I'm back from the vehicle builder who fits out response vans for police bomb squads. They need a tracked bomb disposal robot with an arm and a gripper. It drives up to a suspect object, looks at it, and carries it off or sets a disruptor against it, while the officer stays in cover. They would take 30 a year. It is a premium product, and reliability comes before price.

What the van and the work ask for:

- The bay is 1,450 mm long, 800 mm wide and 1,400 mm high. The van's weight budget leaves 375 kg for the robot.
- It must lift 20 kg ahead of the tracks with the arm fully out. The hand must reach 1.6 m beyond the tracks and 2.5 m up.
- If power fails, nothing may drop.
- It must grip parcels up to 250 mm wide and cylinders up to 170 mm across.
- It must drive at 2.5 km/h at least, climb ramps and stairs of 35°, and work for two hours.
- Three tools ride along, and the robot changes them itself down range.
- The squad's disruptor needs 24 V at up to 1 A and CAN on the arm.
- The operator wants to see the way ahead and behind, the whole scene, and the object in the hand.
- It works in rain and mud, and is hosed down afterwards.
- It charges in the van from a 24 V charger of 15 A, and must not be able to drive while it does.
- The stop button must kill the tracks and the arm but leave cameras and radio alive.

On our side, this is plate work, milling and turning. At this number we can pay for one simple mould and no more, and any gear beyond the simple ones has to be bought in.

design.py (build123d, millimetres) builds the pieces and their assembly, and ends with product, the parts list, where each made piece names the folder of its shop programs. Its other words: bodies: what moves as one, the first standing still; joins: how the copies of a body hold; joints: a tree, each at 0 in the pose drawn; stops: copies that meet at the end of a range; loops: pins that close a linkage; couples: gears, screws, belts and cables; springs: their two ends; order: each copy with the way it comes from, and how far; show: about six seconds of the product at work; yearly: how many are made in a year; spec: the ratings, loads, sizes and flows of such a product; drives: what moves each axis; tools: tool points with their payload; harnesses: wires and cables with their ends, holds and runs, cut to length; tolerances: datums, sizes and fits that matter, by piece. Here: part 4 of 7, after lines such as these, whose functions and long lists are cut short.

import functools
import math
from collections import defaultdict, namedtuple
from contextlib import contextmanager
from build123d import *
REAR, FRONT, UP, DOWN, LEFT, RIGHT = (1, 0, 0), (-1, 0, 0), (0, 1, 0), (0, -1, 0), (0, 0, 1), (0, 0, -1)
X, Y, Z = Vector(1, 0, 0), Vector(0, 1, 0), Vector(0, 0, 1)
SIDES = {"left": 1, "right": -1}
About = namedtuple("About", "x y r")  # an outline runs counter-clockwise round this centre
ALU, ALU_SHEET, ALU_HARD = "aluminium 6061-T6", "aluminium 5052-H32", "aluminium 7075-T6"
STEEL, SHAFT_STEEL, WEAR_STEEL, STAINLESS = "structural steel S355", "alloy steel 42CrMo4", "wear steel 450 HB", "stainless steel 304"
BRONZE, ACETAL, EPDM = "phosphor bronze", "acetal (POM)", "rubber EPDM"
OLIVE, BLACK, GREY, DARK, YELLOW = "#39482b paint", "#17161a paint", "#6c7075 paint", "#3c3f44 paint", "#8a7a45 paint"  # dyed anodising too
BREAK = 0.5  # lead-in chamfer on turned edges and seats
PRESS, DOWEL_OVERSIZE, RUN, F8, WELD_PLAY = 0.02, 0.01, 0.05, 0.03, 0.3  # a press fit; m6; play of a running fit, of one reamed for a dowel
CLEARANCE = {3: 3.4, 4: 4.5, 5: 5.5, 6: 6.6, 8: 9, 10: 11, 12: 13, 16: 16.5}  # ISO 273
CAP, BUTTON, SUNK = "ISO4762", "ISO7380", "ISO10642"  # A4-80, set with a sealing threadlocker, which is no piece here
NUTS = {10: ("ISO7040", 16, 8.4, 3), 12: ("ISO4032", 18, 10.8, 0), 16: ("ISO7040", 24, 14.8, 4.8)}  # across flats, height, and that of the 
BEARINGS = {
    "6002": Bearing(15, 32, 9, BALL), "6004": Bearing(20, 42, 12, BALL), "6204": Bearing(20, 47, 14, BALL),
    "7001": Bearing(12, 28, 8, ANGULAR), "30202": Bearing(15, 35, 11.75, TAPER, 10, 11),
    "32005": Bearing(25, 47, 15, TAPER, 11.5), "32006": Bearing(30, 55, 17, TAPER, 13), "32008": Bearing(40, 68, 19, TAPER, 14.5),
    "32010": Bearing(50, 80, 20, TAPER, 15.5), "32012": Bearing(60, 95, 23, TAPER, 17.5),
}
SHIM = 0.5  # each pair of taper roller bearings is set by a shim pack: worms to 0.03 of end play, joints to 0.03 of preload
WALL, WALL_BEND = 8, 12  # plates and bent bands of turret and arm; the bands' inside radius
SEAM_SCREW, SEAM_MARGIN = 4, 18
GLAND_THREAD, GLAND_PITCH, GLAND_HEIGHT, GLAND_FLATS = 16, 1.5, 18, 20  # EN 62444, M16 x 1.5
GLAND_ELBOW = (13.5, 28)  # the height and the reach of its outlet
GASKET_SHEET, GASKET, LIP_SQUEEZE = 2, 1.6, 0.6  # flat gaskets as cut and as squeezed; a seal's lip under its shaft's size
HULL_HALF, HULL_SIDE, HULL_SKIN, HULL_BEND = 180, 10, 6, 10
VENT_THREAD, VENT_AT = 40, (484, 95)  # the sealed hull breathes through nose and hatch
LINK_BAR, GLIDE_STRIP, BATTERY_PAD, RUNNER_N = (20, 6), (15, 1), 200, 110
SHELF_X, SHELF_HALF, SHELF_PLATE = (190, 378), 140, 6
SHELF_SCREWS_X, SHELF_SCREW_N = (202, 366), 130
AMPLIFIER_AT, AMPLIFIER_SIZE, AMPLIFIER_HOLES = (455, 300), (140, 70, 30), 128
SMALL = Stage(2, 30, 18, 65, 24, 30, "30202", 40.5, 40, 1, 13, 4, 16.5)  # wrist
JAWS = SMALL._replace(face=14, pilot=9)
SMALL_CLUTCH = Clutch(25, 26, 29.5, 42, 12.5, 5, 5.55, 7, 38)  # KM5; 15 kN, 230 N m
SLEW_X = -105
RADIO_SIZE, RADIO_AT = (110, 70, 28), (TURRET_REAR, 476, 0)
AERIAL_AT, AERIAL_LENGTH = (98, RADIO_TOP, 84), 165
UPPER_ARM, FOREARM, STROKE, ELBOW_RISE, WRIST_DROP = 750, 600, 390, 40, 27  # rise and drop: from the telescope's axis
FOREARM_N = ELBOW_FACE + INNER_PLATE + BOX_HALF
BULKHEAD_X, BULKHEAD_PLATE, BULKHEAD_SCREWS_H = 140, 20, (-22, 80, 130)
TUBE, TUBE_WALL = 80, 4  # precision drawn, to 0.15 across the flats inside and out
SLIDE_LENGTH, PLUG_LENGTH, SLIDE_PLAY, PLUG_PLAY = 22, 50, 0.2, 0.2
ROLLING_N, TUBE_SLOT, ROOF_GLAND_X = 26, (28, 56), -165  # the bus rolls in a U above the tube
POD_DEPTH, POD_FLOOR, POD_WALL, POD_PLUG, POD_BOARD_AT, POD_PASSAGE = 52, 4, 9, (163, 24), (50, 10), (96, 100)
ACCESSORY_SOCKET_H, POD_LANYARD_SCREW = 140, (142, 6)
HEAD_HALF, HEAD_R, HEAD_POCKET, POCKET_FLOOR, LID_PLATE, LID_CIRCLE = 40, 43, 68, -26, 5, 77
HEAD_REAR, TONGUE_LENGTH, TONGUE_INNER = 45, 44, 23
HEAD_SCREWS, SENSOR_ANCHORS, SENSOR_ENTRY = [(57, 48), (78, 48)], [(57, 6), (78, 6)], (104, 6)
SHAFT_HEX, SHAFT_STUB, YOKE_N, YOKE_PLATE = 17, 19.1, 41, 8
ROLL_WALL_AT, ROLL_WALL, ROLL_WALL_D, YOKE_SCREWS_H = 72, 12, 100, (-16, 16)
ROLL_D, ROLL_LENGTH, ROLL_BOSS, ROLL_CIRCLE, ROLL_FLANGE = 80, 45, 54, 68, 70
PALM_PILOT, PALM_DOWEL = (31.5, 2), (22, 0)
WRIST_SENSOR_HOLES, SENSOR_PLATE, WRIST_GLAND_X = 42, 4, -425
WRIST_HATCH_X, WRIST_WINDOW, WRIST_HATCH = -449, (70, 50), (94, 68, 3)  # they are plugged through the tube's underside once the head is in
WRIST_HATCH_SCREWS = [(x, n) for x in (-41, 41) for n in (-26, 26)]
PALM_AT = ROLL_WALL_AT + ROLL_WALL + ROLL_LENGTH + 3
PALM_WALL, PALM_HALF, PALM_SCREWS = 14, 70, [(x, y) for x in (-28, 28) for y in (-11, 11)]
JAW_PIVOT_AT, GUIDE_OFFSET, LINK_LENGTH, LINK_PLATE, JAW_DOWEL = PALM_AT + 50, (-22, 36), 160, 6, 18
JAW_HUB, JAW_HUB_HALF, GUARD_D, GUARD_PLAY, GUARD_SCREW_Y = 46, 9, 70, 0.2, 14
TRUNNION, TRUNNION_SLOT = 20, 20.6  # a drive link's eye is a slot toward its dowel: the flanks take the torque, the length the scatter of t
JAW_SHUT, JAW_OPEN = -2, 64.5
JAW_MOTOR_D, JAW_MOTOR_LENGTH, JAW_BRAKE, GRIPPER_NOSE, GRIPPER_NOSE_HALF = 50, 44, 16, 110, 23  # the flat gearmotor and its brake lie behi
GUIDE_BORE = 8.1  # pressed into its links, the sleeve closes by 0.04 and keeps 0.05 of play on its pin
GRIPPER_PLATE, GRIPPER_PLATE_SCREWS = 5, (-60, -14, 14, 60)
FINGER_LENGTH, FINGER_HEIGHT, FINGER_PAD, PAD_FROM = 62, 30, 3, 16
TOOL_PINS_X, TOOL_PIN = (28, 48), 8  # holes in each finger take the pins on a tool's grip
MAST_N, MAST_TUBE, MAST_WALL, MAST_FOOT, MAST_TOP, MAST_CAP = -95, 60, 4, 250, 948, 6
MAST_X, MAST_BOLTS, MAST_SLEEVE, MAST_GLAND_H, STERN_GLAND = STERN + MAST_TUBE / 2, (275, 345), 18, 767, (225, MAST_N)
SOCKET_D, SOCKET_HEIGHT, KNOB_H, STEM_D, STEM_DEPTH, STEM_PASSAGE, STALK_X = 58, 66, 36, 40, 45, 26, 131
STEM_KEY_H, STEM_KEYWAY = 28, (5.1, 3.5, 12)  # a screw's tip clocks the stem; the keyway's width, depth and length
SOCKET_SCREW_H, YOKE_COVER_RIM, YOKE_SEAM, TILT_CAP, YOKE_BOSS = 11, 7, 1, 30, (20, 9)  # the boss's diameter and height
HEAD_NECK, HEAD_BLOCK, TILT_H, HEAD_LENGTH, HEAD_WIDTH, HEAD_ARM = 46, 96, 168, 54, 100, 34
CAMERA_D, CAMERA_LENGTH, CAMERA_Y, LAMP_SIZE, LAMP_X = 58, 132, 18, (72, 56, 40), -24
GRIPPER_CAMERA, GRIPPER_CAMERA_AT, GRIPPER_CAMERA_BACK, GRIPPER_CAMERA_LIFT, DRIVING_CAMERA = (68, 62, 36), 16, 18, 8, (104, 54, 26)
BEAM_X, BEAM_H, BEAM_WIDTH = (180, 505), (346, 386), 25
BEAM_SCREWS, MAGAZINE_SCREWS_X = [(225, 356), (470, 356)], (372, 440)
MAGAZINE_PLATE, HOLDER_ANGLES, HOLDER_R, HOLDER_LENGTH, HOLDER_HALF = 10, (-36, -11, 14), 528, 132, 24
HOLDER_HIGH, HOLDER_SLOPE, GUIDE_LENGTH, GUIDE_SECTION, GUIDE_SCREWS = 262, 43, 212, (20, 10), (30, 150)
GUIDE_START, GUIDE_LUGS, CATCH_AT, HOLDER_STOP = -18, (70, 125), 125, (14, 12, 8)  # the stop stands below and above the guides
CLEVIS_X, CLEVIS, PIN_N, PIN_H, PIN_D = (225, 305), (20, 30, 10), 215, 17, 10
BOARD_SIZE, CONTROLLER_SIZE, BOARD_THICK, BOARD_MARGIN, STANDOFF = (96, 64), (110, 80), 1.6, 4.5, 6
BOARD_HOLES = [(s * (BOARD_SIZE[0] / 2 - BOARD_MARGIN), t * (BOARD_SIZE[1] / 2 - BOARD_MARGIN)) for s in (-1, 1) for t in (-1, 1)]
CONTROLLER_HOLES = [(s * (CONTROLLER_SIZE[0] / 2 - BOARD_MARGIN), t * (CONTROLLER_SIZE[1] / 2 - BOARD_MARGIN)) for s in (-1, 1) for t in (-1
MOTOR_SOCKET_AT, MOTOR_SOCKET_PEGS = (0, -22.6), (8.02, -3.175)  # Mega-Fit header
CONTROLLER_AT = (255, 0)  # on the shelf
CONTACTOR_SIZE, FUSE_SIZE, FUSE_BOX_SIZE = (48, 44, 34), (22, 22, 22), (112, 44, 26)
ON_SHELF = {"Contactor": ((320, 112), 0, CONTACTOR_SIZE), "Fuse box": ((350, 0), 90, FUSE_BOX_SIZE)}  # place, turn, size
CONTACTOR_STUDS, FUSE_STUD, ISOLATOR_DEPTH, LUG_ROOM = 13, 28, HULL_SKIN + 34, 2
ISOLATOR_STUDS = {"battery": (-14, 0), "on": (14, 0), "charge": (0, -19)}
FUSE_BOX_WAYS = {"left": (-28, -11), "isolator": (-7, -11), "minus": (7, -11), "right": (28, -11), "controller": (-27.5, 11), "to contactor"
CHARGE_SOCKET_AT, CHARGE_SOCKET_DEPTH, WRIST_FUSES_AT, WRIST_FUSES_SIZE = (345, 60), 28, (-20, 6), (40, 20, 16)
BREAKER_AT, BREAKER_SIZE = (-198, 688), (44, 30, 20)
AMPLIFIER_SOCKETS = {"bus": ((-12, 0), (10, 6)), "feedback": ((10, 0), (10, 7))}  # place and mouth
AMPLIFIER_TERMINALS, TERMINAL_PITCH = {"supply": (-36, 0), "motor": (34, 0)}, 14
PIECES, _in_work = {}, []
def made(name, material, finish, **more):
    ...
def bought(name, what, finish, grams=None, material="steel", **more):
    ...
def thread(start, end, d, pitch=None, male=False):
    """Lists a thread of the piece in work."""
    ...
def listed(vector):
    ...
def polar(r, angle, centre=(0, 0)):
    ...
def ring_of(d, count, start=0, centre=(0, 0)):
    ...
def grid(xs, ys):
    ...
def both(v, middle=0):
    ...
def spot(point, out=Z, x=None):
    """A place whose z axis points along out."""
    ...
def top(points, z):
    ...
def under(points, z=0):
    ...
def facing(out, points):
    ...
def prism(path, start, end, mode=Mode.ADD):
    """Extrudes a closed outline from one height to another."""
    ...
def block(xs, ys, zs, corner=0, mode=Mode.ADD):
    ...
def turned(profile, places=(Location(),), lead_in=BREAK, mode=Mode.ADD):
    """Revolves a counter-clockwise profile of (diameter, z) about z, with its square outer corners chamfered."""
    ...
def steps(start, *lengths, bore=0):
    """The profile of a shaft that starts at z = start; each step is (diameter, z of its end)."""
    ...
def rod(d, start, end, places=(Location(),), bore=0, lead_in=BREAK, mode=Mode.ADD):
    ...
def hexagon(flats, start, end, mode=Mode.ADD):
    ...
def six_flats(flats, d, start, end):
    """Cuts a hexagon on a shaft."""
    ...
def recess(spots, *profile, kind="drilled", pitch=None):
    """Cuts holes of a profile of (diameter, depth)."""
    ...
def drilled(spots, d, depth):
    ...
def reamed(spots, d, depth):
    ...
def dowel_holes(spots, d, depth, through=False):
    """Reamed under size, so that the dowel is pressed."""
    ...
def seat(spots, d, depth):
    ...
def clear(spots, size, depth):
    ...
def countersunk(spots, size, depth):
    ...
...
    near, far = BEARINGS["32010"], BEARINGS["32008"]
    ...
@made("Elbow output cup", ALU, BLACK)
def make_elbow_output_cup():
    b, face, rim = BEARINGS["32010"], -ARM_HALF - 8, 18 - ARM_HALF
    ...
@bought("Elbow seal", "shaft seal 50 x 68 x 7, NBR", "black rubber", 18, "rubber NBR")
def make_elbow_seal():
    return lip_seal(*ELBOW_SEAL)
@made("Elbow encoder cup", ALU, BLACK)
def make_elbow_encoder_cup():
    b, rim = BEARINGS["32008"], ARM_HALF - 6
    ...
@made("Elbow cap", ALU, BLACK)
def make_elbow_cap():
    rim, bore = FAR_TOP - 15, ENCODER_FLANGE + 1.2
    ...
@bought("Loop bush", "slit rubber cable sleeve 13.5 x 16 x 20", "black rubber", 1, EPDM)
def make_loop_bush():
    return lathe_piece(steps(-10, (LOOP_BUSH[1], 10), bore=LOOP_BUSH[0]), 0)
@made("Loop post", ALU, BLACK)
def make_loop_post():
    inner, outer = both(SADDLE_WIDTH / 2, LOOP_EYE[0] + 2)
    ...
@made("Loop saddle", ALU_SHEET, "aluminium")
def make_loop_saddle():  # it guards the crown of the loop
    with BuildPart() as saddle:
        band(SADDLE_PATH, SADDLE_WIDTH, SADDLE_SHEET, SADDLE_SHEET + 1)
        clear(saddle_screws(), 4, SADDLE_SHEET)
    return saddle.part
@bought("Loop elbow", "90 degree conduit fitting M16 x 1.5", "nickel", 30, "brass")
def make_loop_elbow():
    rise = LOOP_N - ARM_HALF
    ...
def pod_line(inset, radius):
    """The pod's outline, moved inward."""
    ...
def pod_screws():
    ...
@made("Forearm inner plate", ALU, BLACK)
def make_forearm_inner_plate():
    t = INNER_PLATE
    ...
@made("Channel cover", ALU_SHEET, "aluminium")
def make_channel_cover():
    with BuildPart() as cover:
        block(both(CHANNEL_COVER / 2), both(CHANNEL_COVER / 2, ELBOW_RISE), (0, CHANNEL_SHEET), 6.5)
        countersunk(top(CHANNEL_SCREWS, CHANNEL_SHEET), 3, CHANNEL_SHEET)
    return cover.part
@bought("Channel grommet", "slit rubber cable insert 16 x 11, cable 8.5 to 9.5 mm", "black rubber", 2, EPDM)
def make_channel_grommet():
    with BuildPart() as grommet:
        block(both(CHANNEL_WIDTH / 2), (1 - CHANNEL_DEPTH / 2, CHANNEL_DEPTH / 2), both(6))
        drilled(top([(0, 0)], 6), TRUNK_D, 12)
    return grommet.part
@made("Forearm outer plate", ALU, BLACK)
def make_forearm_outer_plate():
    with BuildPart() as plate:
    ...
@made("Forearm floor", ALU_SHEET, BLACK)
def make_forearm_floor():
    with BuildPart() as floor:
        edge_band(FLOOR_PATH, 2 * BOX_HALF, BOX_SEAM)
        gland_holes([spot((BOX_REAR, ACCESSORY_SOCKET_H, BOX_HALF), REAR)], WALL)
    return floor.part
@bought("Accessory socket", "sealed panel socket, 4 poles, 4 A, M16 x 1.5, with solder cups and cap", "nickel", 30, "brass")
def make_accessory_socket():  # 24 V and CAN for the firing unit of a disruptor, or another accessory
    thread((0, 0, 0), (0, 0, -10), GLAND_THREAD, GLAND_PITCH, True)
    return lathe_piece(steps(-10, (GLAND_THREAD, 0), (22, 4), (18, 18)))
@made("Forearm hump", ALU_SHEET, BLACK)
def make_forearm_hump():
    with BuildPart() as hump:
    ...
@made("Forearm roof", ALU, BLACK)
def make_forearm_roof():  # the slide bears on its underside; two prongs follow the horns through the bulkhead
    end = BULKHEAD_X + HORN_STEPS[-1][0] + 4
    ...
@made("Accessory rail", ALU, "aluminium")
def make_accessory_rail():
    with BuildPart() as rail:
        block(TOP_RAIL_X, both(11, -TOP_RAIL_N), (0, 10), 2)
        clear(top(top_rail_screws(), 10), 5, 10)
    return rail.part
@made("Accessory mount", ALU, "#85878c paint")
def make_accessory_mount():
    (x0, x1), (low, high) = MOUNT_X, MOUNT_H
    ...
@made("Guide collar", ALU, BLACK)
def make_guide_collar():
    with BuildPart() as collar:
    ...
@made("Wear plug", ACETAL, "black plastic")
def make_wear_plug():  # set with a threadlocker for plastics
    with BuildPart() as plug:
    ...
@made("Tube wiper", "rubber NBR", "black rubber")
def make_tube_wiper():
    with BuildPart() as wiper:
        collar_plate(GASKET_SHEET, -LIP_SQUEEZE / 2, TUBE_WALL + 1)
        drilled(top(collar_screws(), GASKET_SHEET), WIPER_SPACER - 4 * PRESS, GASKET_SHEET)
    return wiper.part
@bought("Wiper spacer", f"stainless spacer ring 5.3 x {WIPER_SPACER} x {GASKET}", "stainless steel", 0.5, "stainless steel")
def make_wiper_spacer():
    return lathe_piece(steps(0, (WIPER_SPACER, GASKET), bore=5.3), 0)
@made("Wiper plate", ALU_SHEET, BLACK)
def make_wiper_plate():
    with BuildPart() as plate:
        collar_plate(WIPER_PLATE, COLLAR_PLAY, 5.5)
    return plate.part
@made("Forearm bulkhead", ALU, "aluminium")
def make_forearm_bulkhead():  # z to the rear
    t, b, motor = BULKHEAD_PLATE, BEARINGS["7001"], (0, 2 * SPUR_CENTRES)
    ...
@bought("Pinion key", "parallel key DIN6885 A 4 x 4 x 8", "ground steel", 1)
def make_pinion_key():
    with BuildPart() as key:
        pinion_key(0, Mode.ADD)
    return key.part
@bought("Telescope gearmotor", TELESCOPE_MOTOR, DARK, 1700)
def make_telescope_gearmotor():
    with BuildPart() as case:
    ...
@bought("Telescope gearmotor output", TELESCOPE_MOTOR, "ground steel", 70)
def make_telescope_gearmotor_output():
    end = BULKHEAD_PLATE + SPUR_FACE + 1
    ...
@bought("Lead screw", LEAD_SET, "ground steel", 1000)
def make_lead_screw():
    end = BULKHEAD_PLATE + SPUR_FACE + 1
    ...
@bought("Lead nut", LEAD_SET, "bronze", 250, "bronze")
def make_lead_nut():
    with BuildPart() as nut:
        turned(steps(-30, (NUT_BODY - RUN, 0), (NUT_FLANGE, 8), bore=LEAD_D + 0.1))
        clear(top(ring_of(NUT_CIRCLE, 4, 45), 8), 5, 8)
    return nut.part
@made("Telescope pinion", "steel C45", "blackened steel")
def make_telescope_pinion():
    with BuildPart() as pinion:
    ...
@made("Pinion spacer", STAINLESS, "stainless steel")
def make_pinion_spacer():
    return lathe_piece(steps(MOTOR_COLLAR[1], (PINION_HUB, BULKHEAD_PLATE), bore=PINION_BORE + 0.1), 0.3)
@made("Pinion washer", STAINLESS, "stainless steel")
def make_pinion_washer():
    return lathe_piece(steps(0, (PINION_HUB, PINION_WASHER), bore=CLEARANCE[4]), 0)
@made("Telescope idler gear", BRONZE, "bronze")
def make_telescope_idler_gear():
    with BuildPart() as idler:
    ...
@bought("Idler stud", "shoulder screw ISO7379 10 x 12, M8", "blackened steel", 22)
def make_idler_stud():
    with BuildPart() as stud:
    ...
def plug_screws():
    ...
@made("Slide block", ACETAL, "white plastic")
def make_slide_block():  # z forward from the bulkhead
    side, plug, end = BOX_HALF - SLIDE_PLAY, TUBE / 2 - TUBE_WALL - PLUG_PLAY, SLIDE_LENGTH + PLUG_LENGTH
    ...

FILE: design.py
@made("Inner tube", "aluminium 6063-T6", "aluminium")
def make_inner_tube():
    half, ends = TUBE / 2, (HEAD_REAR - FOREARM, BULKHEAD_X - SLIDE_LENGTH)
    at_wrist = lambda points: [(x - FOREARM, h - WRIST_DROP) for x, h in points]
    with BuildPart() as tube:
        with BuildSketch(Plane.YZ.offset(ends[0])):
            RectangleRounded(TUBE, TUBE, TUBE_WALL + 1)
            RectangleRounded(TUBE - 2 * TUBE_WALL, TUBE - 2 * TUBE_WALL, 1, mode=Mode.SUBTRACT)
        extrude(amount=ends[1] - ends[0])
        countersunk(top(plug_screws() + at_wrist(HEAD_SCREWS), half) + under(plug_screws() + at_wrist(HEAD_SCREWS + SENSOR_ANCHORS), -half), 6, TUBE_WALL)
        clear(top(at_wrist(SENSOR_ANCHORS), half), 6, TUBE_WALL)
        drilled(top(at_wrist([SENSOR_ENTRY]), half), 9, TUBE_WALL)
        gland_holes(under([(WRIST_GLAND_X, -18)], -half), TUBE_WALL)
        with BuildSketch(Plane((sum(TUBE_SLOT) / 2, half, ROLLING_N), X, Y)):
            SlotCenterToCenter(TUBE_SLOT[1] - TUBE_SLOT[0], 18)
        extrude(amount=-TUBE_WALL, mode=Mode.SUBTRACT)
        with BuildSketch(Plane(wrist_hatch_seat())):
            RectangleRounded(*WRIST_WINDOW, 9)
        extrude(amount=-TUBE_WALL, mode=Mode.SUBTRACT)
        tapped([wrist_hatch_seat() * s for s in top(WRIST_HATCH_SCREWS, 0)], 4, TUBE_WALL, True)
    return tube.part


def wrist_hatch_seat():
    return spot((WRIST_HATCH_X, -TUBE / 2, 0), DOWN)


def wrist_hatch_plate(thickness):
    block(both(WRIST_HATCH[0] / 2), both(WRIST_HATCH[1] / 2), (0, thickness), 6)
    clear(top(WRIST_HATCH_SCREWS, thickness), 4, thickness)


@made("Wrist hatch", ALU_SHEET, "aluminium")
def make_wrist_hatch():
    with BuildPart() as hatch:
        wrist_hatch_plate(WRIST_HATCH[2])
    return hatch.part


@made("Wrist hatch gasket", EPDM, "black rubber")
def make_wrist_hatch_gasket():
    with BuildPart() as gasket:
        wrist_hatch_plate(GASKET_SHEET)
        block(both(WRIST_WINDOW[0] / 2), both(WRIST_WINDOW[1] / 2), (0, GASKET_SHEET), 9, Mode.SUBTRACT)
    return gasket.part


@made("Forearm pod", ALU, BLACK)
def make_forearm_pod():
    with BuildPart() as pod:
        prism(pod_line(0, 10), 0, POD_DEPTH)
        prism(pod_line(POD_WALL, 11), 0, POD_DEPTH - POD_FLOOR, Mode.SUBTRACT)
        clear(top(pod_screws(), POD_DEPTH), 4, POD_DEPTH)
        clear(top([POD_PLUG], POD_DEPTH), GLAND_THREAD, POD_FLOOR)
        tapped(top([POD_LANYARD_SCREW], POD_DEPTH), SEAM_SCREW, POD_FLOOR, True)
    return pod.part


@made("Pod gasket", EPDM, "black rubber")
def make_pod_gasket():
    with BuildPart() as gasket:
        prism(pod_line(0, 10), 0, GASKET_SHEET)
        prism(pod_line(POD_WALL, 11), 0, GASKET_SHEET, Mode.SUBTRACT)
        clear(top(pod_screws(), GASKET_SHEET), 4, GASKET_SHEET)
    return gasket.part


# Wrist
@made("Wrist head", ALU_HARD, BLACK)
def make_wrist_head():
    high, plug, b = WRIST_DROP + TUBE / 2, TUBE / 2 - TUBE_WALL - PLUG_PLAY, BEARINGS["6004"]
    with BuildPart() as head:
        prism([(HEAD_REAR, high), (-23, high), (-37, 60), About(0, 0, HEAD_R), (HEAD_REAR, high - TUBE)], *both(HEAD_HALF))
        for s in both(1):  # two tongues reach into the tube, beside the gearmotor
            block((HEAD_REAR, HEAD_REAR + TONGUE_LENGTH), both(plug - 1, WRIST_DROP), (s * TONGUE_INNER, s * plug))
        drilled(top([(0, 0)], HEAD_HALF), 2 * HEAD_R + 2, LID_PLATE)
        seat(top([(0, 0)], HEAD_HALF - LID_PLATE), HEAD_POCKET, HEAD_HALF - LID_PLATE - POCKET_FLOOR)
        seat(top([(0, 0)], POCKET_FLOOR), b.housing, b.width)
        drilled(under([(0, 0)], -HEAD_HALF), b.outside - 5, b.width)
        worm_bore(SMALL, motor_seat(SMALL))
        tapped(top(ring_of(LID_CIRCLE, 4, 45), HEAD_HALF - LID_PLATE), 3, 8)
        tapped(top(HEAD_SCREWS + SENSOR_ANCHORS, plug) + under(HEAD_SCREWS + SENSOR_ANCHORS, -plug), 6, plug - TONGUE_INNER, True)
    return head.part


@made("Wrist lid", ALU_HARD, BLACK)
def make_wrist_lid():
    b, face = BEARINGS["6004"], HEAD_HALF - LID_PLATE
    floor = b.width - POCKET_FLOOR
    with BuildPart() as lid:
        turned([(b.housing, -POCKET_FLOOR), (HEAD_POCKET - RUN, -POCKET_FLOOR), (HEAD_POCKET - RUN, face), (2 * HEAD_R, face), (2 * HEAD_R, HEAD_HALF), (b.outside - 5, HEAD_HALF), (b.outside - 5, floor), (b.housing, floor)])
        countersunk(top(ring_of(LID_CIRCLE, 4, 45), HEAD_HALF), 3, LID_PLATE)
    return lid.part


@made("Wrist shaft", SHAFT_STEEL, "blackened steel")
def make_wrist_shaft():  # the yoke's cheeks are pressed on its hexagon ends
    journal, end = BEARINGS["6004"].journal, YOKE_N + YOKE_PLATE
    with BuildPart() as shaft:
        turned(steps(-end, (SHAFT_STUB, -YOKE_N), (journal, POCKET_FLOOR), (26, POCKET_FLOOR + 2), (34, -SMALL_CLUTCH.half), *clutch_steps(SMALL_CLUTCH, 0, -POCKET_FLOOR),
                     (journal, YOKE_N), (SHAFT_STUB, end)), lead_in=0.3)
        for stub in ((-end, -YOKE_N), (YOKE_N, end)):
            six_flats(SHAFT_HEX + 2 * PRESS, SHAFT_STUB, *stub)
        clutch_seat(SMALL_CLUTCH, 0, -POCKET_FLOOR)
    return shaft.part


def yoke_screws():
    return grid([-ROLL_WALL_AT - ROLL_WALL / 2], YOKE_SCREWS_H)


@made("Yoke cheek", SHAFT_STEEL, "#484c52 paint")
def make_yoke_cheek():
    end = -ROLL_WALL_AT - ROLL_WALL - 2
    with BuildPart() as cheek:
        prism([About(0, 0, 38), (-58, 48, 20), (end, 28, 2), (end, -28, 2), (-58, -48, 20)], 0, YOKE_PLATE)
        hexagon(SHAFT_HEX, 0, YOKE_PLATE, Mode.SUBTRACT)
        countersunk(top(yoke_screws(), YOKE_PLATE), 6, YOKE_PLATE)
    return cheek.part


@made("Roll wall", ALU_HARD, GREY)
def make_roll_wall():  # z forward
    with BuildPart() as wall:
        with BuildSketch():
            Circle(ROLL_WALL_D / 2)
            Rectangle(2 * YOKE_N, ROLL_WALL_D + 1, mode=Mode.INTERSECT)
        extrude(amount=ROLL_WALL)
        seat(top([(0, 0)], ROLL_WALL), ROLL_BOSS, ROLL_WALL)
        countersunk(under(ring_of(ROLL_CIRCLE, 4, 45)), 5, ROLL_WALL)
        tapped([spot((s * YOKE_N, h, ROLL_WALL / 2), X * s) for h in YOKE_SCREWS_H for s in both(1)], 6, 10)
    return wall.part


WRIST_SENSOR = "magnetic absolute angle sensor, 14 bit, IP68, with its magnet"


@made("Sensor arm", ALU, BLACK)
def make_sensor_arm():
    with BuildPart() as arm:
        prism([About(0, 0, 28), About(*SENSOR_ANCHORS[-1], 15)], 0, SENSOR_PLATE)
        drilled(top([(0, 0)], SENSOR_PLATE), 14, SENSOR_PLATE)
        clear(top(SENSOR_ANCHORS, SENSOR_PLATE), 6, SENSOR_PLATE)
        tapped(top(ring_of(WRIST_SENSOR_HOLES, 2, 90), SENSOR_PLATE), 4, SENSOR_PLATE, True)
    return arm.part


@made("Sensor spacer", ALU, BLACK)
def make_sensor_spacer():
    return lathe_piece(steps(0, (14, YOKE_N + YOKE_PLATE + 1 - TUBE / 2), bore=CLEARANCE[6]))


@bought("Wrist sensor", WRIST_SENSOR, "black plastic", 35, "PBT-GF30")
def make_wrist_sensor():
    with BuildPart() as sensor:
        prism([About(0, -WRIST_SENSOR_HOLES / 2, 5), About(0, 0, 17), About(0, WRIST_SENSOR_HOLES / 2, 5), About(0, 0, 17)], 0, 6)
        prism([About(0, 0, 16), (40, -11, 2), (40, 11, 2)], 0, 13)
        clear(top(ring_of(WRIST_SENSOR_HOLES, 2, 90), 6), 4, 6)
    return sensor.part


@bought("Sensor grommet", "rubber cable bush for a 9 mm hole, cable 3 to 4.5 mm", "black rubber", 0.5, EPDM)
def make_sensor_grommet():
    return lathe_piece(steps(-TUBE_WALL - 1, (9, 0), (13, 1.5), bore=4.5))


@bought("Sensor magnet", "MAGNET 10x4", "nickel")
def make_sensor_magnet():
    return lathe_piece(steps(0, (10, 4)), 0)


ROLL_MOTOR = "strain wave servo actuator 80 x 60, 24 V 50 W, 100:1, 30 N m, with crossed roller bearing, brake, CAN amplifier and a 7-way 10 A slip ring with solder tags"


@bought("Roll actuator case", ROLL_MOTOR, GREY, 900)
def make_roll_actuator_case():
    back, front = ROLL_LENGTH - 13.05, ROLL_LENGTH - 5.95
    with BuildPart() as case:
        turned([(0, -ROLL_WALL), (ROLL_BOSS - RUN, -ROLL_WALL), (ROLL_BOSS - RUN, 0), (ROLL_D, 0), (ROLL_D, ROLL_LENGTH), (ROLL_FLANGE + 0.1, ROLL_LENGTH),
                (ROLL_FLANGE + 0.1, front), (ROLL_FLANGE + 4.1, front), (ROLL_FLANGE + 4.1, back), (0, back)])
        tapped(under(ring_of(ROLL_CIRCLE, 4, 45)), 5, 10)
    return case.part


@bought("Roll actuator output", ROLL_MOTOR, "ground steel", 280)
def make_roll_actuator_output():
    face, (pilot, height) = ROLL_LENGTH + 3, PALM_PILOT
    with BuildPart() as output:
        turned(steps(ROLL_LENGTH - 13, (ROLL_FLANGE + 4, ROLL_LENGTH - 6), (ROLL_FLANGE, face), (pilot - RUN, face + height)))
        tapped(top(PALM_SCREWS, face), 5, 10)
        reamed(top([PALM_DOWEL], face), 5 + F8, 7)
    return output.part


# Gripper: x forward from the wheels' axes, z up
def jaw_pivots():
    return [(x, s * (centres(JAWS) + y)) for s in both(1) for x, y in ((0, 0), GUIDE_OFFSET)]


def palm_screws():
    return facing(X, [(PALM_AT + PALM_WALL - JAW_PIVOT_AT, y, z) for y, z in PALM_SCREWS])


def gripper_plate_screws():
    return grid([PALM_AT + PALM_WALL / 2 - JAW_PIVOT_AT], GRIPPER_PLATE_SCREWS)


def palm_dowel():
    return spot((PALM_AT - JAW_PIVOT_AT, *PALM_DOWEL), -X)


@made("Gripper body", ALU_HARD, GREY)
def make_gripper_body():
    back, half, end = PALM_AT - JAW_PIVOT_AT, JAWS.box / 2, bearing_back(JAWS) + JAWS.pilot
    side = [(back, PALM_HALF), (back + PALM_WALL, PALM_HALF), (back + PALM_WALL, half + 1, 6), (end, half + 1)]
    with BuildPart() as body:
        prism([(p[0], -p[1], *p[2:]) for p in side] + side[::-1], -half, half)
        drilled(top(grid([0], both(centres(JAWS))), half), GUARD_D + GUARD_PLAY, JAWS.box)
        worm_bore(JAWS, spot((end, 0, 0), X, Y))
        countersunk(palm_screws(), 5, PALM_WALL)
        drilled([s * Pos(0, 0, 8) for s in palm_screws()], 13.5, 8)
        seat([spot((back, 0, 0), -X)], PALM_PILOT[0], PALM_PILOT[1] + BREAK)
        dowel_holes([palm_dowel()], 5, 7)
        with BuildSketch(Plane.YZ.offset(back)):  # for the leads to the slip ring
            with Locations((0, half)):
                SlotCenterToCenter(2 * half, 12, rotation=90)
        extrude(amount=12, mode=Mode.SUBTRACT)
        tapped(top(gripper_plate_screws(), half) + under(gripper_plate_screws(), -half), 5, 13)
    return body.part


@made("Jaw guard", ALU, GREY)
def make_jaw_guard():  # two of these shut a wheel and its side of the worm in; the gripper's middle lies toward -y
    half, middle, web = JAWS.box / 2, -centres(JAWS), JAW_HUB_HALF - GUARD_PLAY
    with BuildPart() as guard:
        rod(GUARD_D, 0, half, lead_in=0)
        block(both(GUARD_D), (middle + half + 1, GUARD_D), (web, half), mode=Mode.SUBTRACT)  # the links swing over it
        block(both(GUARD_D), (middle, middle + 18), (0, 15), mode=Mode.SUBTRACT)  # for the worm and its bearings
        drilled(under([(0, 0)]), JAWS.rim + 1.4, JAWS.face / 2 + 0.3)
        drilled(under([(0, 0)], JAWS.face / 2 + 0.3), JAW_HUB + 2 * GUARD_PLAY, half - JAWS.face / 2 - 0.3)
        tapped(top([(0, middle + GUARD_SCREW_Y)], half), 4, half - 15, True)
    return guard.part


@made("Gripper plate", ALU_HARD, GREY)
def make_gripper_plate():
    back, (_, _, wheel, guide) = PALM_AT - JAW_PIVOT_AT, jaw_pivots()
    side = [(back + 13, 6, 3), (back, 6), (back, PALM_HALF + 8, 4), (guide[0] + 6, guide[1] + 14, 12), (40, wheel[1] + 4, 14), (GRIPPER_NOSE, GRIPPER_NOSE_HALF + 2, 4)]
    motor = bearing_back(JAWS) + JAWS.pilot
    with BuildPart() as plate:
        prism([(p[0], -p[1], *p[2:]) for p in side] + side[::-1], 0, GRIPPER_PLATE)
        block((motor - 2, motor + JAW_MOTOR_LENGTH - 2), both(16), (0, GRIPPER_PLATE), 2, Mode.SUBTRACT)  # for the gearmotor's crown
        clear(top(gripper_nose_screws(), GRIPPER_PLATE), 3, GRIPPER_PLATE)
        dowel_holes(top(jaw_pivots()[::2], GRIPPER_PLATE), 12, GRIPPER_PLATE, True)
        dowel_holes(top(jaw_pivots()[1::2], GRIPPER_PLATE), 8, GRIPPER_PLATE, True)
        clear(top(gripper_plate_screws(), GRIPPER_PLATE), 5, GRIPPER_PLATE)
        countersunk(top(grid([0], both(GUARD_SCREW_Y)), GRIPPER_PLATE), 4, GRIPPER_PLATE)
        tapped(top(grid([GRIPPER_CAMERA_AT], both(GRIPPER_CAMERA[1] / 2 + 6)), GRIPPER_PLATE), 5, GRIPPER_PLATE, True)
    return plate.part


def gripper_nose_screws():
    return grid([GRIPPER_NOSE - WALL / 2], both(GRIPPER_NOSE_HALF - 6))


@made("Gripper nose", ALU_HARD, GREY)
def make_gripper_nose():  # z forward; it ties the plates together and takes the knocks ahead of the gearmotor
    half = JAWS.box / 2
    with BuildPart() as nose:
        block(both(GRIPPER_NOSE_HALF), both(half), (0, WALL))
        tapped([spot((y, s * half, WALL / 2), Y * s) for _, y in gripper_nose_screws() for s in both(1)], 3, 8)
    return nose.part


def jaw_dowel():
    """A quarter of a pitch off a tooth, so that the wheel, turned over, meshes on the worm's other side."""
    return polar(JAW_DOWEL, -90 / JAWS.teeth)


@bought_wheel("Jaw wheel", JAWS, 370)
def make_jaw_wheel():
    end = JAWS.box / 2 - 0.1
    with BuildPart() as wheel:
        wheel_teeth(JAWS)
        turned(steps(-end, (TRUNNION - RUN, -JAW_HUB_HALF), (JAW_HUB, JAW_HUB_HALF), (TRUNNION - RUN, end)))
        seat(top([(0, 0)], end) + under([(0, 0)], -end), 12 + F8, end)
        dowel_holes(top([jaw_dowel()], JAW_HUB_HALF), 8, 2 * JAW_HUB_HALF, True)
    return wheel.part


@made("Guide sleeve", BRONZE, "bronze")
def make_guide_sleeve():
    end = JAWS.box / 2 - 0.1
    return lathe_piece(steps(-end, (12 + 3 * PRESS, -JAW_HUB_HALF), (14, JAW_HUB_HALF), (12 + 3 * PRESS, end), bore=GUIDE_BORE))


@made("Drive link", STAINLESS, "#7b7f86 paint")
def make_drive_link():
    with BuildPart() as link:
        prism([About(0, 0, 18), About(LINK_LENGTH, 0, 10)], 0, LINK_PLATE)
        with BuildSketch():
            SlotOverall(TRUNNION_SLOT, TRUNNION)
        extrude(amount=LINK_PLATE, mode=Mode.SUBTRACT)
        dowel_holes(top([(JAW_DOWEL, 0), (LINK_LENGTH, 0)], LINK_PLATE), 8, LINK_PLATE, True)
    return link.part


@made("Guide link", STAINLESS, "#7b7f86 paint")
def make_guide_link():
    with BuildPart() as link:
        prism([About(0, 0, 10.5), About(LINK_LENGTH, 0, 9)], 0, LINK_PLATE)
        reamed(top([(0, 0)], LINK_PLATE), 12, LINK_PLATE)
        dowel_holes(top([(LINK_LENGTH, 0)], LINK_PLATE), 8, LINK_PLATE, True)
    return link.part


def finger_face():
    """How far inward of its pin a finger's face lies, so that the pads meet."""
    return math.floor(10 * (centres(JAWS) + polar(LINK_LENGTH, JAW_SHUT)[1])) / 10 - FINGER_PAD


@made("Finger", ALU_HARD, DARK)
def make_finger():
    face, thin = -finger_face(), JAW_HUB_HALF - 0.1
    with BuildPart() as finger:
        prism([About(*GUIDE_OFFSET, 10), About(0, 0, 12), (PAD_FROM - 2, face, 3), (FINGER_LENGTH, face), (FINGER_LENGTH, face + 9, 3), (24, 6, 20)], *both(FINGER_HEIGHT / 2))
        for s in both(1):  # the links pass above and below its root
            block((-50, PAD_FROM), (face - 1, 60), (s * thin, s * FINGER_HEIGHT), mode=Mode.SUBTRACT)
        reamed(top([(0, 0), GUIDE_OFFSET], thin), 8 + F8, 2 * thin)
        recess(facing(-Y, [(x, face, 0) for x in TOOL_PINS_X]), (TOOL_PIN, 0), (TOOL_PIN, 8), (0, 10.4))
    return finger.part


@made("Finger pad", "rubber NBR", "black rubber")
def make_finger_pad():
    with BuildPart() as pad:
        block((PAD_FROM + 1, FINGER_LENGTH), both(FINGER_HEIGHT / 2), (0, FINGER_PAD), 1)
        clear(top(grid(TOOL_PINS_X, [0]), FINGER_PAD), TOOL_PIN, FINGER_PAD)
    return pad.part


# Mast and cameras
@made("Mast", "aluminium 6063-T6", BLACK)
def make_mast():
    half = MAST_TUBE / 2
    with BuildPart() as mast:
        with BuildSketch(Plane.XY.offset(MAST_FOOT)):
            RectangleRounded(MAST_TUBE, MAST_TUBE, MAST_WALL + 1)
            RectangleRounded(MAST_TUBE - 2 * MAST_WALL, MAST_TUBE - 2 * MAST_WALL, 1, mode=Mode.SUBTRACT)
        extrude(amount=MAST_TOP - MAST_FOOT)
        drilled(facing(X, [(half, 0, h) for h in MAST_BOLTS]), MAST_SLEEVE, MAST_TUBE)
        gland_holes([spot((0, -half, MAST_GLAND_H), -Y)], MAST_WALL)
    return mast.part


@made("Mast sleeve", ALU, BLACK)
def make_mast_sleeve():  # keeps the bolt from crushing the tube
    return lathe_piece(steps(-MAST_TUBE / 2, (MAST_SLEEVE - 0.2, MAST_TUBE / 2), bore=CLEARANCE[10]))


@made("Mast cap", ALU_SHEET, BLACK)
def make_mast_cap():
    with BuildPart() as cap:
        block(both(MAST_TUBE / 2 + 2), both(MAST_TUBE / 2 + 2), (0, MAST_CAP), 6)
        drilled(top([(0, 0)], MAST_CAP), STEM_PASSAGE, MAST_CAP)
    return cap.part


def knob_spots(r):
    return [spot((s * r, 0, KNOB_H), X * s) for s in both(1)]


def socket_screw():
    """It closes the hole for an accessory's tether."""
    return spot((SOCKET_D / 2, 0, SOCKET_SCREW_H), X)


def stem_key():
    return spot((0, -SOCKET_D / 2, STEM_KEY_H), -Y)


@made("Camera socket", ALU, BLACK)
def make_camera_socket():
    floor = SOCKET_HEIGHT - STEM_DEPTH
    with BuildPart() as socket:
        turned([(STEM_PASSAGE, 0), (SOCKET_D, 0), (SOCKET_D, SOCKET_HEIGHT - 14), (SOCKET_D - 8, SOCKET_HEIGHT - 10), (SOCKET_D - 8, SOCKET_HEIGHT), (STEM_D + 0.1, SOCKET_HEIGHT), (STEM_D + 0.1, floor), (STEM_PASSAGE, floor)])
        tapped(knob_spots(SOCKET_D / 2), 8, (SOCKET_D - STEM_D) / 2 + 0.5, True)
        tapped([stem_key()], 5, (SOCKET_D - STEM_D) / 2 + 0.5, True)
        tapped([socket_screw()], 8, (SOCKET_D - STEM_PASSAGE) / 2 + 1, True)
    return socket.part


@bought("Socket grommet", "rubber cable sleeve 20 x 26 x 30", "black rubber", 8, EPDM)
def make_socket_grommet():
    return lathe_piece(steps(-30, (STEM_PASSAGE, 0), bore=20))


def clamp_knob():
    """Its tip is at z = 0."""
    with BuildPart() as knob:
        turned(steps(0, (8, 12), (16, 16), (30, 28)), lead_in=1.2)
        with PolarLocations(18, 6):
            Cylinder(5, 60, mode=Mode.SUBTRACT)
        thread((0, 0, 0), (0, 0, 12), 8, male=True)
    return knob.part


@bought("Red clamp knob", "star knob 30, M8 x 12, red", "#c42a45 plastic", 18, "PA6")
def make_red_clamp_knob():
    return clamp_knob()


@bought("Black clamp knob", "star knob 30, M8 x 12, black", "black plastic", 18, "PA6")
def make_black_clamp_knob():
    return clamp_knob()


CAMERA_HEAD = "pan and tilt zoom camera 24 V 30 W, IP67, with worm servo motors, slip ring and balanced video output"


@bought("Camera stem", CAMERA_HEAD, BLACK, 350, "aluminium")
def make_camera_stem():
    width, depth, length = STEM_KEYWAY
    with BuildPart() as stem:
        turned(steps(-STEM_DEPTH, (STEM_D, 1), (48, HEAD_NECK - 0.1), (30, HEAD_NECK + 12), (40, HEAD_NECK + 24)))
        block(both(width / 2), (-STEM_D, depth - STEM_D / 2), (-STEM_DEPTH, length - STEM_DEPTH), mode=Mode.SUBTRACT)
    return stem.part


def tilt_axis(y):
    return [spot((0, y, TILT_H), Y)]


@bought("Camera yoke", CAMERA_HEAD, "#2b2d31 paint", 900, "aluminium")
def make_camera_yoke():
    half, side = HEAD_LENGTH / 2, HEAD_ARM - HEAD_WIDTH / 2
    with BuildPart() as yoke:
        with BuildSketch(Plane.XZ.offset(-side)):
            with Locations((0, TILT_H)):
                Circle(half)
                Rectangle(HEAD_LENGTH, TILT_H - HEAD_NECK, align=(Align.CENTER, Align.MAX))
        extrude(amount=HEAD_ARM)
        block(both(half), (side, HEAD_WIDTH / 2), (HEAD_NECK, HEAD_BLOCK))
        fillet(yoke.faces().sort_by(Axis.Y)[0].edges() + yoke.faces().sort_by(Axis.Y)[-1].edges(), 4)
        with BuildSketch(Plane.XZ.offset(HEAD_WIDTH / 2)):  # the seams of the tilt drive's cover and of the cap on its axis
            for shrink, mode in ((0, Mode.ADD), (YOKE_SEAM, Mode.SUBTRACT)):
                with Locations((0, (TILT_H + HEAD_NECK + half) / 2)):
                    SlotCenterToCenter(TILT_H - HEAD_NECK - half, HEAD_LENGTH - 2 * (YOKE_COVER_RIM + shrink), 90, mode=mode)
            with Locations((0, TILT_H)):
                Circle(TILT_CAP / 2)
                Circle(TILT_CAP / 2 - YOKE_SEAM, mode=Mode.SUBTRACT)
        extrude(amount=-YOKE_SEAM, mode=Mode.SUBTRACT)
        rod(YOKE_BOSS[0], -1, YOKE_BOSS[1], [spot((half, CAMERA_Y, (HEAD_NECK + HEAD_BLOCK) / 2), X)])
        recess(under([(0, 0)], HEAD_NECK), (30.1, 0), (30.1, 11.95), (40.1, 11.95), (40.1, 24.05))
        recess(tilt_axis(side), (24.1, 0), (24.1, 9.95), (34.1, 9.95), (34.1, 20.05))
    return yoke.part


@bought("Camera", CAMERA_HEAD, "#3a3e45 paint", 650, "aluminium")
def make_camera():  # about its tilt axis; it looks along -x
    half, side = CAMERA_LENGTH / 2, HEAD_ARM - HEAD_WIDTH / 2
    with BuildPart() as camera:
        turned([(0, -half), (CAMERA_D - 14, -half), (CAMERA_D, 8 - half), (CAMERA_D, half - 3), (CAMERA_D - 4, half), (CAMERA_D - 10, half), (CAMERA_D - 14, half - 6), (0, half - 4)], [spot((0, CAMERA_Y, 0), FRONT)])
        turned(steps(-20, (34, -10), (24, 0.1), (40, CAMERA_Y - side)), [spot((0, side, 0), Y)])
        block(both(LAMP_SIZE[0] / 2 + 2, LAMP_X + 14), both(18, CAMERA_Y), (0, CAMERA_D / 2 + 2), 3)
        tapped(top(grid([LAMP_X + LAMP_SIZE[0] / 2 + 7], both(10, CAMERA_Y)), CAMERA_D / 2 + 2), 5, 9)
    return camera.part


@bought("Camera lamp", "LED spot lamp 24 V 10 W, IP67", "#1f2230 paint", 180, "aluminium")
def make_camera_lamp():
    length, width, height = LAMP_SIZE
    with BuildPart() as lamp:
        block(both(length / 2), both(width / 2), (0, height))
        fillet(lamp.edges().filter_by(Axis.X), 6)
        block((0, length / 2 + 14), both(17), (0, 3), 3)
        clear(top(grid([length / 2 + 7], both(10)), 3), 5, 3)
        recess(facing(FRONT, [(-length / 2, y, height / 2) for y in both(13)]), (24, 0), (8, 8))
    return lamp.part


def cased(size, ear=12, corner=4):
    """A box on z = 0 with a screw ear at each end."""
    length, width, height = size
    block(both(length / 2), both(width / 2), (0, height), corner)
    block(both(length / 2 + ear), both(10), (0, 3), 3)
    clear(top(grid(both(length / 2 + ear / 2), [0]), 3), 5, 3)


@bought("Driving camera", "driving camera with two LED lamps and microphone, balanced video output, 24 V 8 W, IP67", DARK, 260, "aluminium")
def make_driving_camera():
    with BuildPart() as camera:
        cased(DRIVING_CAMERA, corner=10)
        recess(top(grid((-34, 0, 34), [0]), DRIVING_CAMERA[2]), (28, 0), (18, 5), (0, 3))
    return camera.part


@bought("Gripper camera", "gripper camera with LED lamp, balanced video output, 24 V 5 W, IP67", "#2e3140 paint", 190, "aluminium")
def make_gripper_camera():
    length, width, height = GRIPPER_CAMERA
    with BuildPart() as camera:
        block(both(length / 2, -GRIPPER_CAMERA_BACK), both(width / 2), (0, height), 4)
        chamfer(camera.faces().sort_by(Axis.Z)[-1].edges(), 2)
        block(both(10), both(width / 2 + 12), (0, 3), 3)
        clear(top(grid([0], both(width / 2 + 6)), 3), 5, 3)
        recess(facing(X, [(length / 2 - GRIPPER_CAMERA_BACK, y, height / 2) for y in both(14)]), (22, 0), (14, 4), (0, 3))
    return camera.part


@bought("Camera spacer", "aluminium spacer 5.3 x 12 x 8", "aluminium", 2, "aluminium")
def make_camera_spacer():  # the jaws' lead passes under the camera
    return lathe_piece(steps(0, (12, GRIPPER_CAMERA_LIFT), bore=5.3), 0.3)


# Tool magazine
def magazine_screws():
    return grid(MAGAZINE_SCREWS_X, both(HULL_HALF + BEAM_WIDTH / 2)) + [(BEAM_X[0] + 20, -HULL_HALF - BEAM_WIDTH / 2)]


@made("Magazine beam", ALU, BLACK)
def make_magazine_beam():
    with BuildPart() as beam:
        block(BEAM_X, BEAM_H, (0, BEAM_WIDTH))
        clear(top(BEAM_SCREWS, BEAM_WIDTH), 8, BEAM_WIDTH)
        tapped(facing(UP, [(x, BEAM_H[1], BEAM_WIDTH / 2) for x in (BEAM_X[0] + 20, *MAGAZINE_SCREWS_X)]), 6, 14)
    return beam.part


def holder_place(angle):
    return Pos(SLEW_X, 0) * Rot(0, 0, angle) * Pos(HOLDER_R, FOREARM_N)


@made("Magazine base", ALU_SHEET, BLACK)
def make_magazine_base():
    finger = lambda angle, side: tuple((holder_place(angle) * Pos(HOLDER_LENGTH + 6, 42 * side)).position)[:2]
    left, middle, right = HOLDER_ANGLES
    with BuildPart() as base:
        prism([(*p, 6) for p in ((BEAM_X[0], -250), (335, -250), finger(left, -1), finger(left, 1), (456, -212), (456, -32), finger(middle, -1), finger(middle, 1), (456, 54), (456, 212),
                                 finger(right, -1), finger(right, 1), (352, 279), (352, -HULL_HALF), (BEAM_X[0], -HULL_HALF))], 0, MAGAZINE_PLATE)
        clear(top(magazine_screws(), MAGAZINE_PLATE), 6, MAGAZINE_PLATE)
    return base.part


def guide_seat():
    return spot((0, HOLDER_HIGH, WALL / 2), polar(1, 90 - HOLDER_SLOPE), polar(1, -HOLDER_SLOPE))


@made("Holder plate", ALU_SHEET, BLACK)
def make_holder_plate():
    with BuildPart() as plate:
        prism([(0, 0), (HOLDER_LENGTH, 0), (HOLDER_LENGTH, HOLDER_HIGH - HOLDER_LENGTH * math.tan(math.radians(HOLDER_SLOPE))), (0, HOLDER_HIGH, 2)], 0, WALL)
        for x in both(HOLDER_LENGTH / 4, HOLDER_LENGTH / 2):
            block(both(17, x), (34, 132), (0, WALL), 12, Mode.SUBTRACT)
        tapped([guide_seat() * Pos(x, 0) for x in GUIDE_SCREWS], SEAM_SCREW, 11)
    return plate.part


def holder_guide():
    """A tool's neck slides down between two of these, past their sprung balls, until its collar meets the stop."""
    (width, height), end = GUIDE_SECTION, GUIDE_START + GUIDE_LENGTH
    with BuildPart() as guide:
        block((GUIDE_START, end), both(width / 2), (0, height), 4)
        countersunk(top(grid(GUIDE_SCREWS, [0]), height), SEAM_SCREW, height)
        tapped([spot((CATCH_AT, width / 2, height / 2), Y)], 6, width, True)
        tapped([spot((end, 0, height / 2), X)], 5, 14)
    return guide.part


def stop_screws():
    return grid(both(HOLDER_HALF), [GUIDE_SECTION[1] / 2])


@made("Holder stop", ALU, DARK)
def make_holder_stop():
    (width, height), (below, above, t) = GUIDE_SECTION, HOLDER_STOP
    with BuildPart() as stop:
        block(both(HOLDER_HALF + width / 2), (-below, height + above), (0, t), 4)
        clear(top(stop_screws(), t), 5, t)
    return stop.part


@made("Guide lug", ALU_SHEET, BLACK)
def make_guide_lug():  # it props the guide's outer edge
    with BuildPart() as lug:
        prism([(-9, 0), (-6, -18, 3), (6, -18, 3), (9, 0)], *both((GUIDE_SECTION[0] - WALL) / 4))
    return lug.part

@bought("Holder catch", "spring plunger M6 x 14 with ball, 1 mm stroke, 40 N, thread locking patch", "stainless steel", 2, "stainless steel")
def make_holder_catch():  # the ball points along z
    with BuildPart() as catch:
        rod(6, -14, 0)
        with Locations((0, 0, -0.75)):
            Sphere(1.75)
        hexagon(3, -14, -11, Mode.SUBTRACT)
        thread((0, 0, 0), (0, 0, -14), 6, male=True)
    return catch.part


@made("Holder guide", ALU, DARK)
def make_holder_guide():
    return holder_guide()


@made("Bright holder guide", ALU, "aluminium", folder="holder_guide")
def make_bright_holder_guide():
    return holder_guide()


@made("Pin clevis", ALU, BLACK)
def make_pin_clevis():
    (x0, x1), (lug, height, half) = CLEVIS_X, CLEVIS
    with BuildPart() as clevis:
        prism([(x0, 0), (x1, 0), (x1, height, 2), (x1 - lug, height, 2), (x1 - lug, 9, 3), (x0 + lug, 9, 3), (x0 + lug, height, 2), (x0, height, 2)], -half, half)
        drilled([spot((x0, PIN_H, 0), FRONT)], PIN_D + 0.2, x1 - x0)
    return clevis.part


@bought("Locking pin", "ball lock pin, 10 thick, grip 80, with red knob", "#b5303c plastic", 80, "stainless steel")
def make_locking_pin():
    grip = CLEVIS_X[1] - CLEVIS_X[0]
    with BuildPart() as pin:
        turned(steps(-grip - 10, (PIN_D, 0), (16, 22), (24, 44)), lead_in=1.5)
        with Locations(*[(x, 0, -grip - 1.5) for x in both(PIN_D / 2 - 1.1)]):  # the sprung balls
            Sphere(1.5)
    return pin.part


# Electrics
def circuit_board(size, holes, pegs=()):
    with BuildPart() as board:
        block(both(size[0] / 2), both(size[1] / 2), (0, BOARD_THICK))
        drilled(top(holes, BOARD_THICK), 3.2, BOARD_THICK)
        if pegs:
            drilled(top(pegs, BOARD_THICK), 3, BOARD_THICK)
    return board.part


@made("Joint amplifier", "FR4", "green")
def make_joint_amplifier():
    (x, y), (u, v) = MOTOR_SOCKET_AT, MOTOR_SOCKET_PEGS
    return circuit_board(BOARD_SIZE, BOARD_HOLES, grid(both(u, x), [y + v]))


@made("Vehicle controller", "FR4", "green")
def make_vehicle_controller():
    return circuit_board(CONTROLLER_SIZE, CONTROLLER_HOLES)


@bought("Standoff", "brass board pillar M3, 6 high, with 6 mm stud", "brass", 1.3, "brass")
def make_standoff():
    with BuildPart() as standoff:
        hexagon(5.5, 0, STANDOFF)
        rod(3, -6, 0, lead_in=0)
        drilled(top([(0, 0)], STANDOFF), 3, 5)
        thread((0, 0, 0), (0, 0, -6), 3, male=True)
        thread((0, 0, STANDOFF), (0, 0, 1), 3)
    return standoff.part


def ears_of(at, turn, size):
    return ring_of(size[0] + 12, 2, turn, at)


@made("Electronics shelf", ALU_SHEET, "aluminium")
def make_electronics_shelf():
    t = SHELF_PLATE
    with BuildPart() as shelf:
        block(SHELF_X, both(SHELF_HALF), (0, t), 5)
        clear(top(grid(SHELF_SCREWS_X, both(SHELF_SCREW_N)), t), 5, t)
        tapped(top([(CONTROLLER_AT[0] + u, CONTROLLER_AT[1] + v) for u, v in CONTROLLER_HOLES], t), 3, t, True)
        tapped(top([p for placed in ON_SHELF.values() for p in ears_of(*placed)], t), 5, t, True)
    return shelf.part


@bought("Traction amplifier", "four-quadrant DC motor controller 24 V 100 A, with screw terminals, CAN, and brake and encoder supplies limited to 2 A", "aluminium", 520, "aluminium")
def make_traction_amplifier():
    with BuildPart() as amplifier:
        cased((AMPLIFIER_HOLES - 12, *AMPLIFIER_SIZE[1:]))
        for (x, y), (long, short) in AMPLIFIER_SOCKETS.values():
            block(both(short / 2 + 0.2, x), both(long / 2 + 0.2, y), (AMPLIFIER_SIZE[2] - 2, AMPLIFIER_SIZE[2]), mode=Mode.SUBTRACT)
        drilled(top([p for at in AMPLIFIER_TERMINALS.values() for p in ring_of(TERMINAL_PITCH, 2, 90, at)], AMPLIFIER_SIZE[2]), 8, 12)
    return amplifier.part


def terminal_studs(spots):
    """M6 studs, each with its nut above the room for a cable lug."""
    turned(steps(0, (6, LUG_ROOM), (11, LUG_ROOM + 5), (6, 12)), spots)


@bought("Fuse box", "distribution box 24 V with screw terminals and self-resetting breakers: 2 x 70 A tracks, 50 A arm, 7.5 A logic, and a separate 20 A circuit for the charger", "black plastic", 260, "PBT-GF30")
def make_fuse_box():
    height, ways = FUSE_BOX_SIZE[2], dict(FUSE_BOX_WAYS)
    (x, y), pairs = ways.pop("controller"), [ways.pop(name) for name in (*SIDES, "charger")]
    with BuildPart() as box:
        cased(FUSE_BOX_SIZE)
        block(both(15.5, x), both(5, y), (height - 9, height), mode=Mode.SUBTRACT)
        drilled(top([*ways.values(), *(p for at in pairs for p in ring_of(TERMINAL_PITCH, 2, 0, at))], height), 8, 12)
    return box.part


@bought("Contactor", "sealed DC contactor 150 A, 24 V coil 3 W, M6 terminals", "black plastic", 200, "PBT-GF30")
def make_contactor():
    with BuildPart() as contactor:
        cased(CONTACTOR_SIZE, corner=10)
        terminal_studs(top(grid(both(CONTACTOR_STUDS), [0]), CONTACTOR_SIZE[2]))
    return contactor.part


@bought("Main fuse", "terminal fuse MRBF 125 A 58 V on its insulated holder, M6", "black plastic", 80, "PBT-GF30")
def make_main_fuse():
    length, width, height = FUSE_SIZE
    with BuildPart() as fuse:
        prism([About(0, y, LINK_BAR[0] / 2) for y in (0, FUSE_STUD)], 0, LUG_ROOM)
        block(both(length / 2), both(width / 2, FUSE_STUD), (0, height), 3)
        clear(top([(0, 0)], LUG_ROOM), 6, LUG_ROOM)
        terminal_studs(top([(0, FUSE_STUD)], height))
    return fuse.part


@bought("Wrist fuses", "block of three self-resetting breakers 32 V, 10 A, 2 A and 2 A, with a Mini-Fit 2x5 header", "black plastic", 30, "PA6")
def make_wrist_fuses():
    with BuildPart() as holder:
        cased(WRIST_FUSES_SIZE)
        block(both(11.3), both(5), (WRIST_FUSES_SIZE[2] - 9, WRIST_FUSES_SIZE[2]), mode=Mode.SUBTRACT)
    return holder.part


@bought("Arm breaker", "self-resetting breaker 32 V 40 A, with a Mini-Fit 2x6 header", "black plastic", 45, "PBT-GF30")
def make_arm_breaker():
    with BuildPart() as breaker:
        cased(BREAKER_SIZE)
        block(both(13.4), both(5), (BREAKER_SIZE[2] - 9, BREAKER_SIZE[2]), mode=Mode.SUBTRACT)
    return breaker.part


@bought("Charging socket", "sealed panel socket, 2 poles, 25 A, 22 mm hole, with cap", "black plastic", 35, "PA6")
def make_charging_socket():
    thread((0, 0, -0.5), (0, 0, -16), 22, 1.5, True)
    return lathe_piece(steps(-CHARGE_SOCKET_DEPTH, (19, -16), (22, 0), (30, 3), (26, 8)))


@bought("Radio", "data and video radio 24 V 12 W, CAN, balanced video input ending in 100 ohms", "aluminium", 380, "aluminium")
def make_radio():
    with BuildPart() as radio:
        cased(RADIO_SIZE)
    return radio.part


@bought("Aerial", "stub aerial 165 mm on a spring base, M16 x 1.5", "#55585a plastic", 90, "TPU")
def make_aerial():
    thread((0, 0, 0), (0, 0, -10), GLAND_THREAD, GLAND_PITCH, True)
    return lathe_piece(steps(-10, (GLAND_THREAD, 0), (26, 16), (17, AERIAL_LENGTH)), 1.5)


@bought("Stop button", "emergency stop button 22 mm, 40 mm head, twist release, 1 NC", "red plastic", 45, "PA6")
def make_stop_button():
    thread((0, 0, -0.5), (0, 0, -16), 22, 1.5, True)
    return lathe_piece(steps(-45, (20, -16), (22, 0), (29.5, 11), (22, 20), (40, 34))[:-1] + [(28, 39), (0, 39)])


@bought("Isolator", "battery changeover isolator switch ON-OFF-CHARGE, 150 A 48 V, 22 mm panel hole, M6 terminals", "black plastic", 160, "PA6")
def make_isolator():
    with BuildPart() as switch:
        turned(steps(-ISOLATOR_DEPTH, (50, -HULL_SKIN), (22, 12)))
        block(both(9), both(3), (12, 30), 2)
        terminal_studs(under(ISOLATOR_STUDS.values(), -ISOLATOR_DEPTH))
        thread((0, 0, -5), (0, 0, 12), 22, 1.5, True)
    return switch.part


def thin_nut(d, flats):
    with BuildPart() as nut:
        hexagon(flats, 0, 5)
        tapped(top([(0, 0)], 5), d, 5, True, GLAND_PITCH)
    return nut.part


@bought("Panel nut", "hex lock nut M22x1.5, 27 across flats, 5 high", "nickel", 9, "brass")
def make_panel_nut():
    return thin_nut(22, 27)


@bought("Vent nut", "hex lock nut M40x1.5, 46 across flats, 5 high", "nickel", 20, "brass")
def make_vent_nut():
    return thin_nut(VENT_THREAD, 46)


@bought("Plug nut", "hex lock nut M16x1.5, 22 across flats, 5 high", "nickel", 8, "brass")
def make_plug_nut():
    return thin_nut(GLAND_THREAD, 22)


# Assembly: each copy is placed in the order in which it is fitted.
PLACES, BODIES = defaultdict(list), defaultdict(list, hull=[])
JOINS, JOINTS, STOPS, LOOPS, COUPLES, SPRINGS, DRIVES, ORDER = [], [], [], [], [], [], [], []
HOLDS, _bench = {}, [ORDER]
HULL = Location(Plane.XZ)


def point(place, p=(0, 0, 0)):
    return listed((place * Pos(Vector(p))).position)


def way(place, v=Z):
    return listed((place * Pos(Vector(v))).position - place.position)


def place_of(copy):
    name, _, number = copy.rpartition("-")
    return PLACES[name][int(number) - 1]


def copy_of(name, body, place, **joins):
    PLACES[name].append(place)
    copy = f"{name}-{len(PLACES[name])}"
    BODIES[body].append(copy)
    JOINS.extend([copy, other, how] for how, others in joins.items() for other in ([others] if isinstance(others, str) else others))
    return copy


def fit(copies, place, *moves, **more):
    """A step of the order; the moves lead from the copies' place outward, in the axes of place."""
    how = {"path": [way(place, m) for m in moves]} if len(moves) > 1 else {"from": way(place, moves[0].normalized()), "travel": moves[0].length} if moves else {}
    _bench[-1].append({"put": copies, **how, **more})


def put(name, body, place, *moves, **joins):
    copy = copy_of(name, body, place, **joins)
    fit([copy], place, *moves)
    return copy


@contextmanager
def aside(name, place, *moves, **more):
    """What is fitted inside is built on the bench, and then goes in as one."""
    _bench.append([])
    yield
    group = _bench.pop()
    _bench[-1].append({"group": name, "steps": group})
    fit(["@" + name], place, *moves, **more)

def standard(name, what, finish="stainless steel", **more):
    PIECES.setdefault(name, {"bought": what, "finish": finish, **more})
    return name


def fit_alike(name, body, places, travel, *further, **joins):
    """Those that go in the same way share a step; further moves are in the hull's axes."""
    batches = defaultdict(list)
    for place in places:
        batches[tuple(way(place))].append(copy_of(name, body, place, **joins))
    for copies in batches.values():
        fit(copies, HULL, Vector(way(HULL.inverse() * place_of(copies[0]))) * travel, *further)
    return [copy for copies in batches.values() for copy in copies]


def screws(kind, d, length, body, place, spots, *further):
    title = {CAP: "Cap screw", BUTTON: "Button screw", SUNK: "Countersunk screw"}[kind]
    return fit_alike(standard(f"{title} M{d}x{length}", f"{kind} M{d}x{length}"), body, [place * s for s in spots], length + 2, *further)


def nuts(d, body, places, travel, *further):
    return fit_alike(standard(f"Nut M{d}", f"{NUTS[d][0]} M{d}"), body, places, travel, *further)


def dowels(d, length, body, places, into, hardened=False):
    what = {"what": f"hardened dowel pin ISO8734 A {d} x {length}", "finish": "ground steel", "material": "bearing steel 100Cr6"} if hardened else {"what": f"ISO2338 {d}x{length}"}
    return fit_alike(standard(f"Dowel pin {d}x{length}", **what), body, places, length + 2, press=into)


def shim(bore, outside, body, place, *moves):
    what = f"shim ring pack {bore} x {outside} x {SHIM}, in steps of 0.025"
    put(standard(f"Shim {bore}x{outside}", what, "ground steel", material="spring steel"), body, place, *moves)


def bearing(code, place, move, inner_body, outer_body, shaft=(), housing=()):
    b = BEARINGS[code]
    what = f"{b.kind} {code}, {b.bore} x {b.outside} x {b.width}"
    rings = [copy_of(standard(f"Bearing {code} {ring} ring", what, "ground steel", material="bearing steel 100Cr6"), body, place, press=on)
             for ring, body, on in (("inner", inner_body, shaft), ("outer", outer_body, housing))]
    fit(rings, place, move)
    return rings


def unit(parts, place, *moves):
    """The parts of one bought unit, each with its body."""
    copies = [copy_of(name, body, place) for name, body in parts]
    fit(copies, place, *moves)
    return copies


def hinge(name, on, moves, place, **more):
    JOINTS.append({"name": name, "type": "hinge", "on": on, "moves": moves, "at": point(place), "axis": way(place), **more})


def gland(name, body, place, kind="Cable gland"):
    HOLDS[name] = {"by": put(kind, body, place, Z * 10), "at": point(place, Z * GLAND_HEIGHT / 2), "along": way(place)}


def elbow_gland(name, body, place):
    rise, reach = GLAND_ELBOW
    HOLDS[name] = {"by": put("Elbow gland", body, place, Z * 10), "at": point(place, (reach - 3, 0, rise)), "along": way(place, X)}
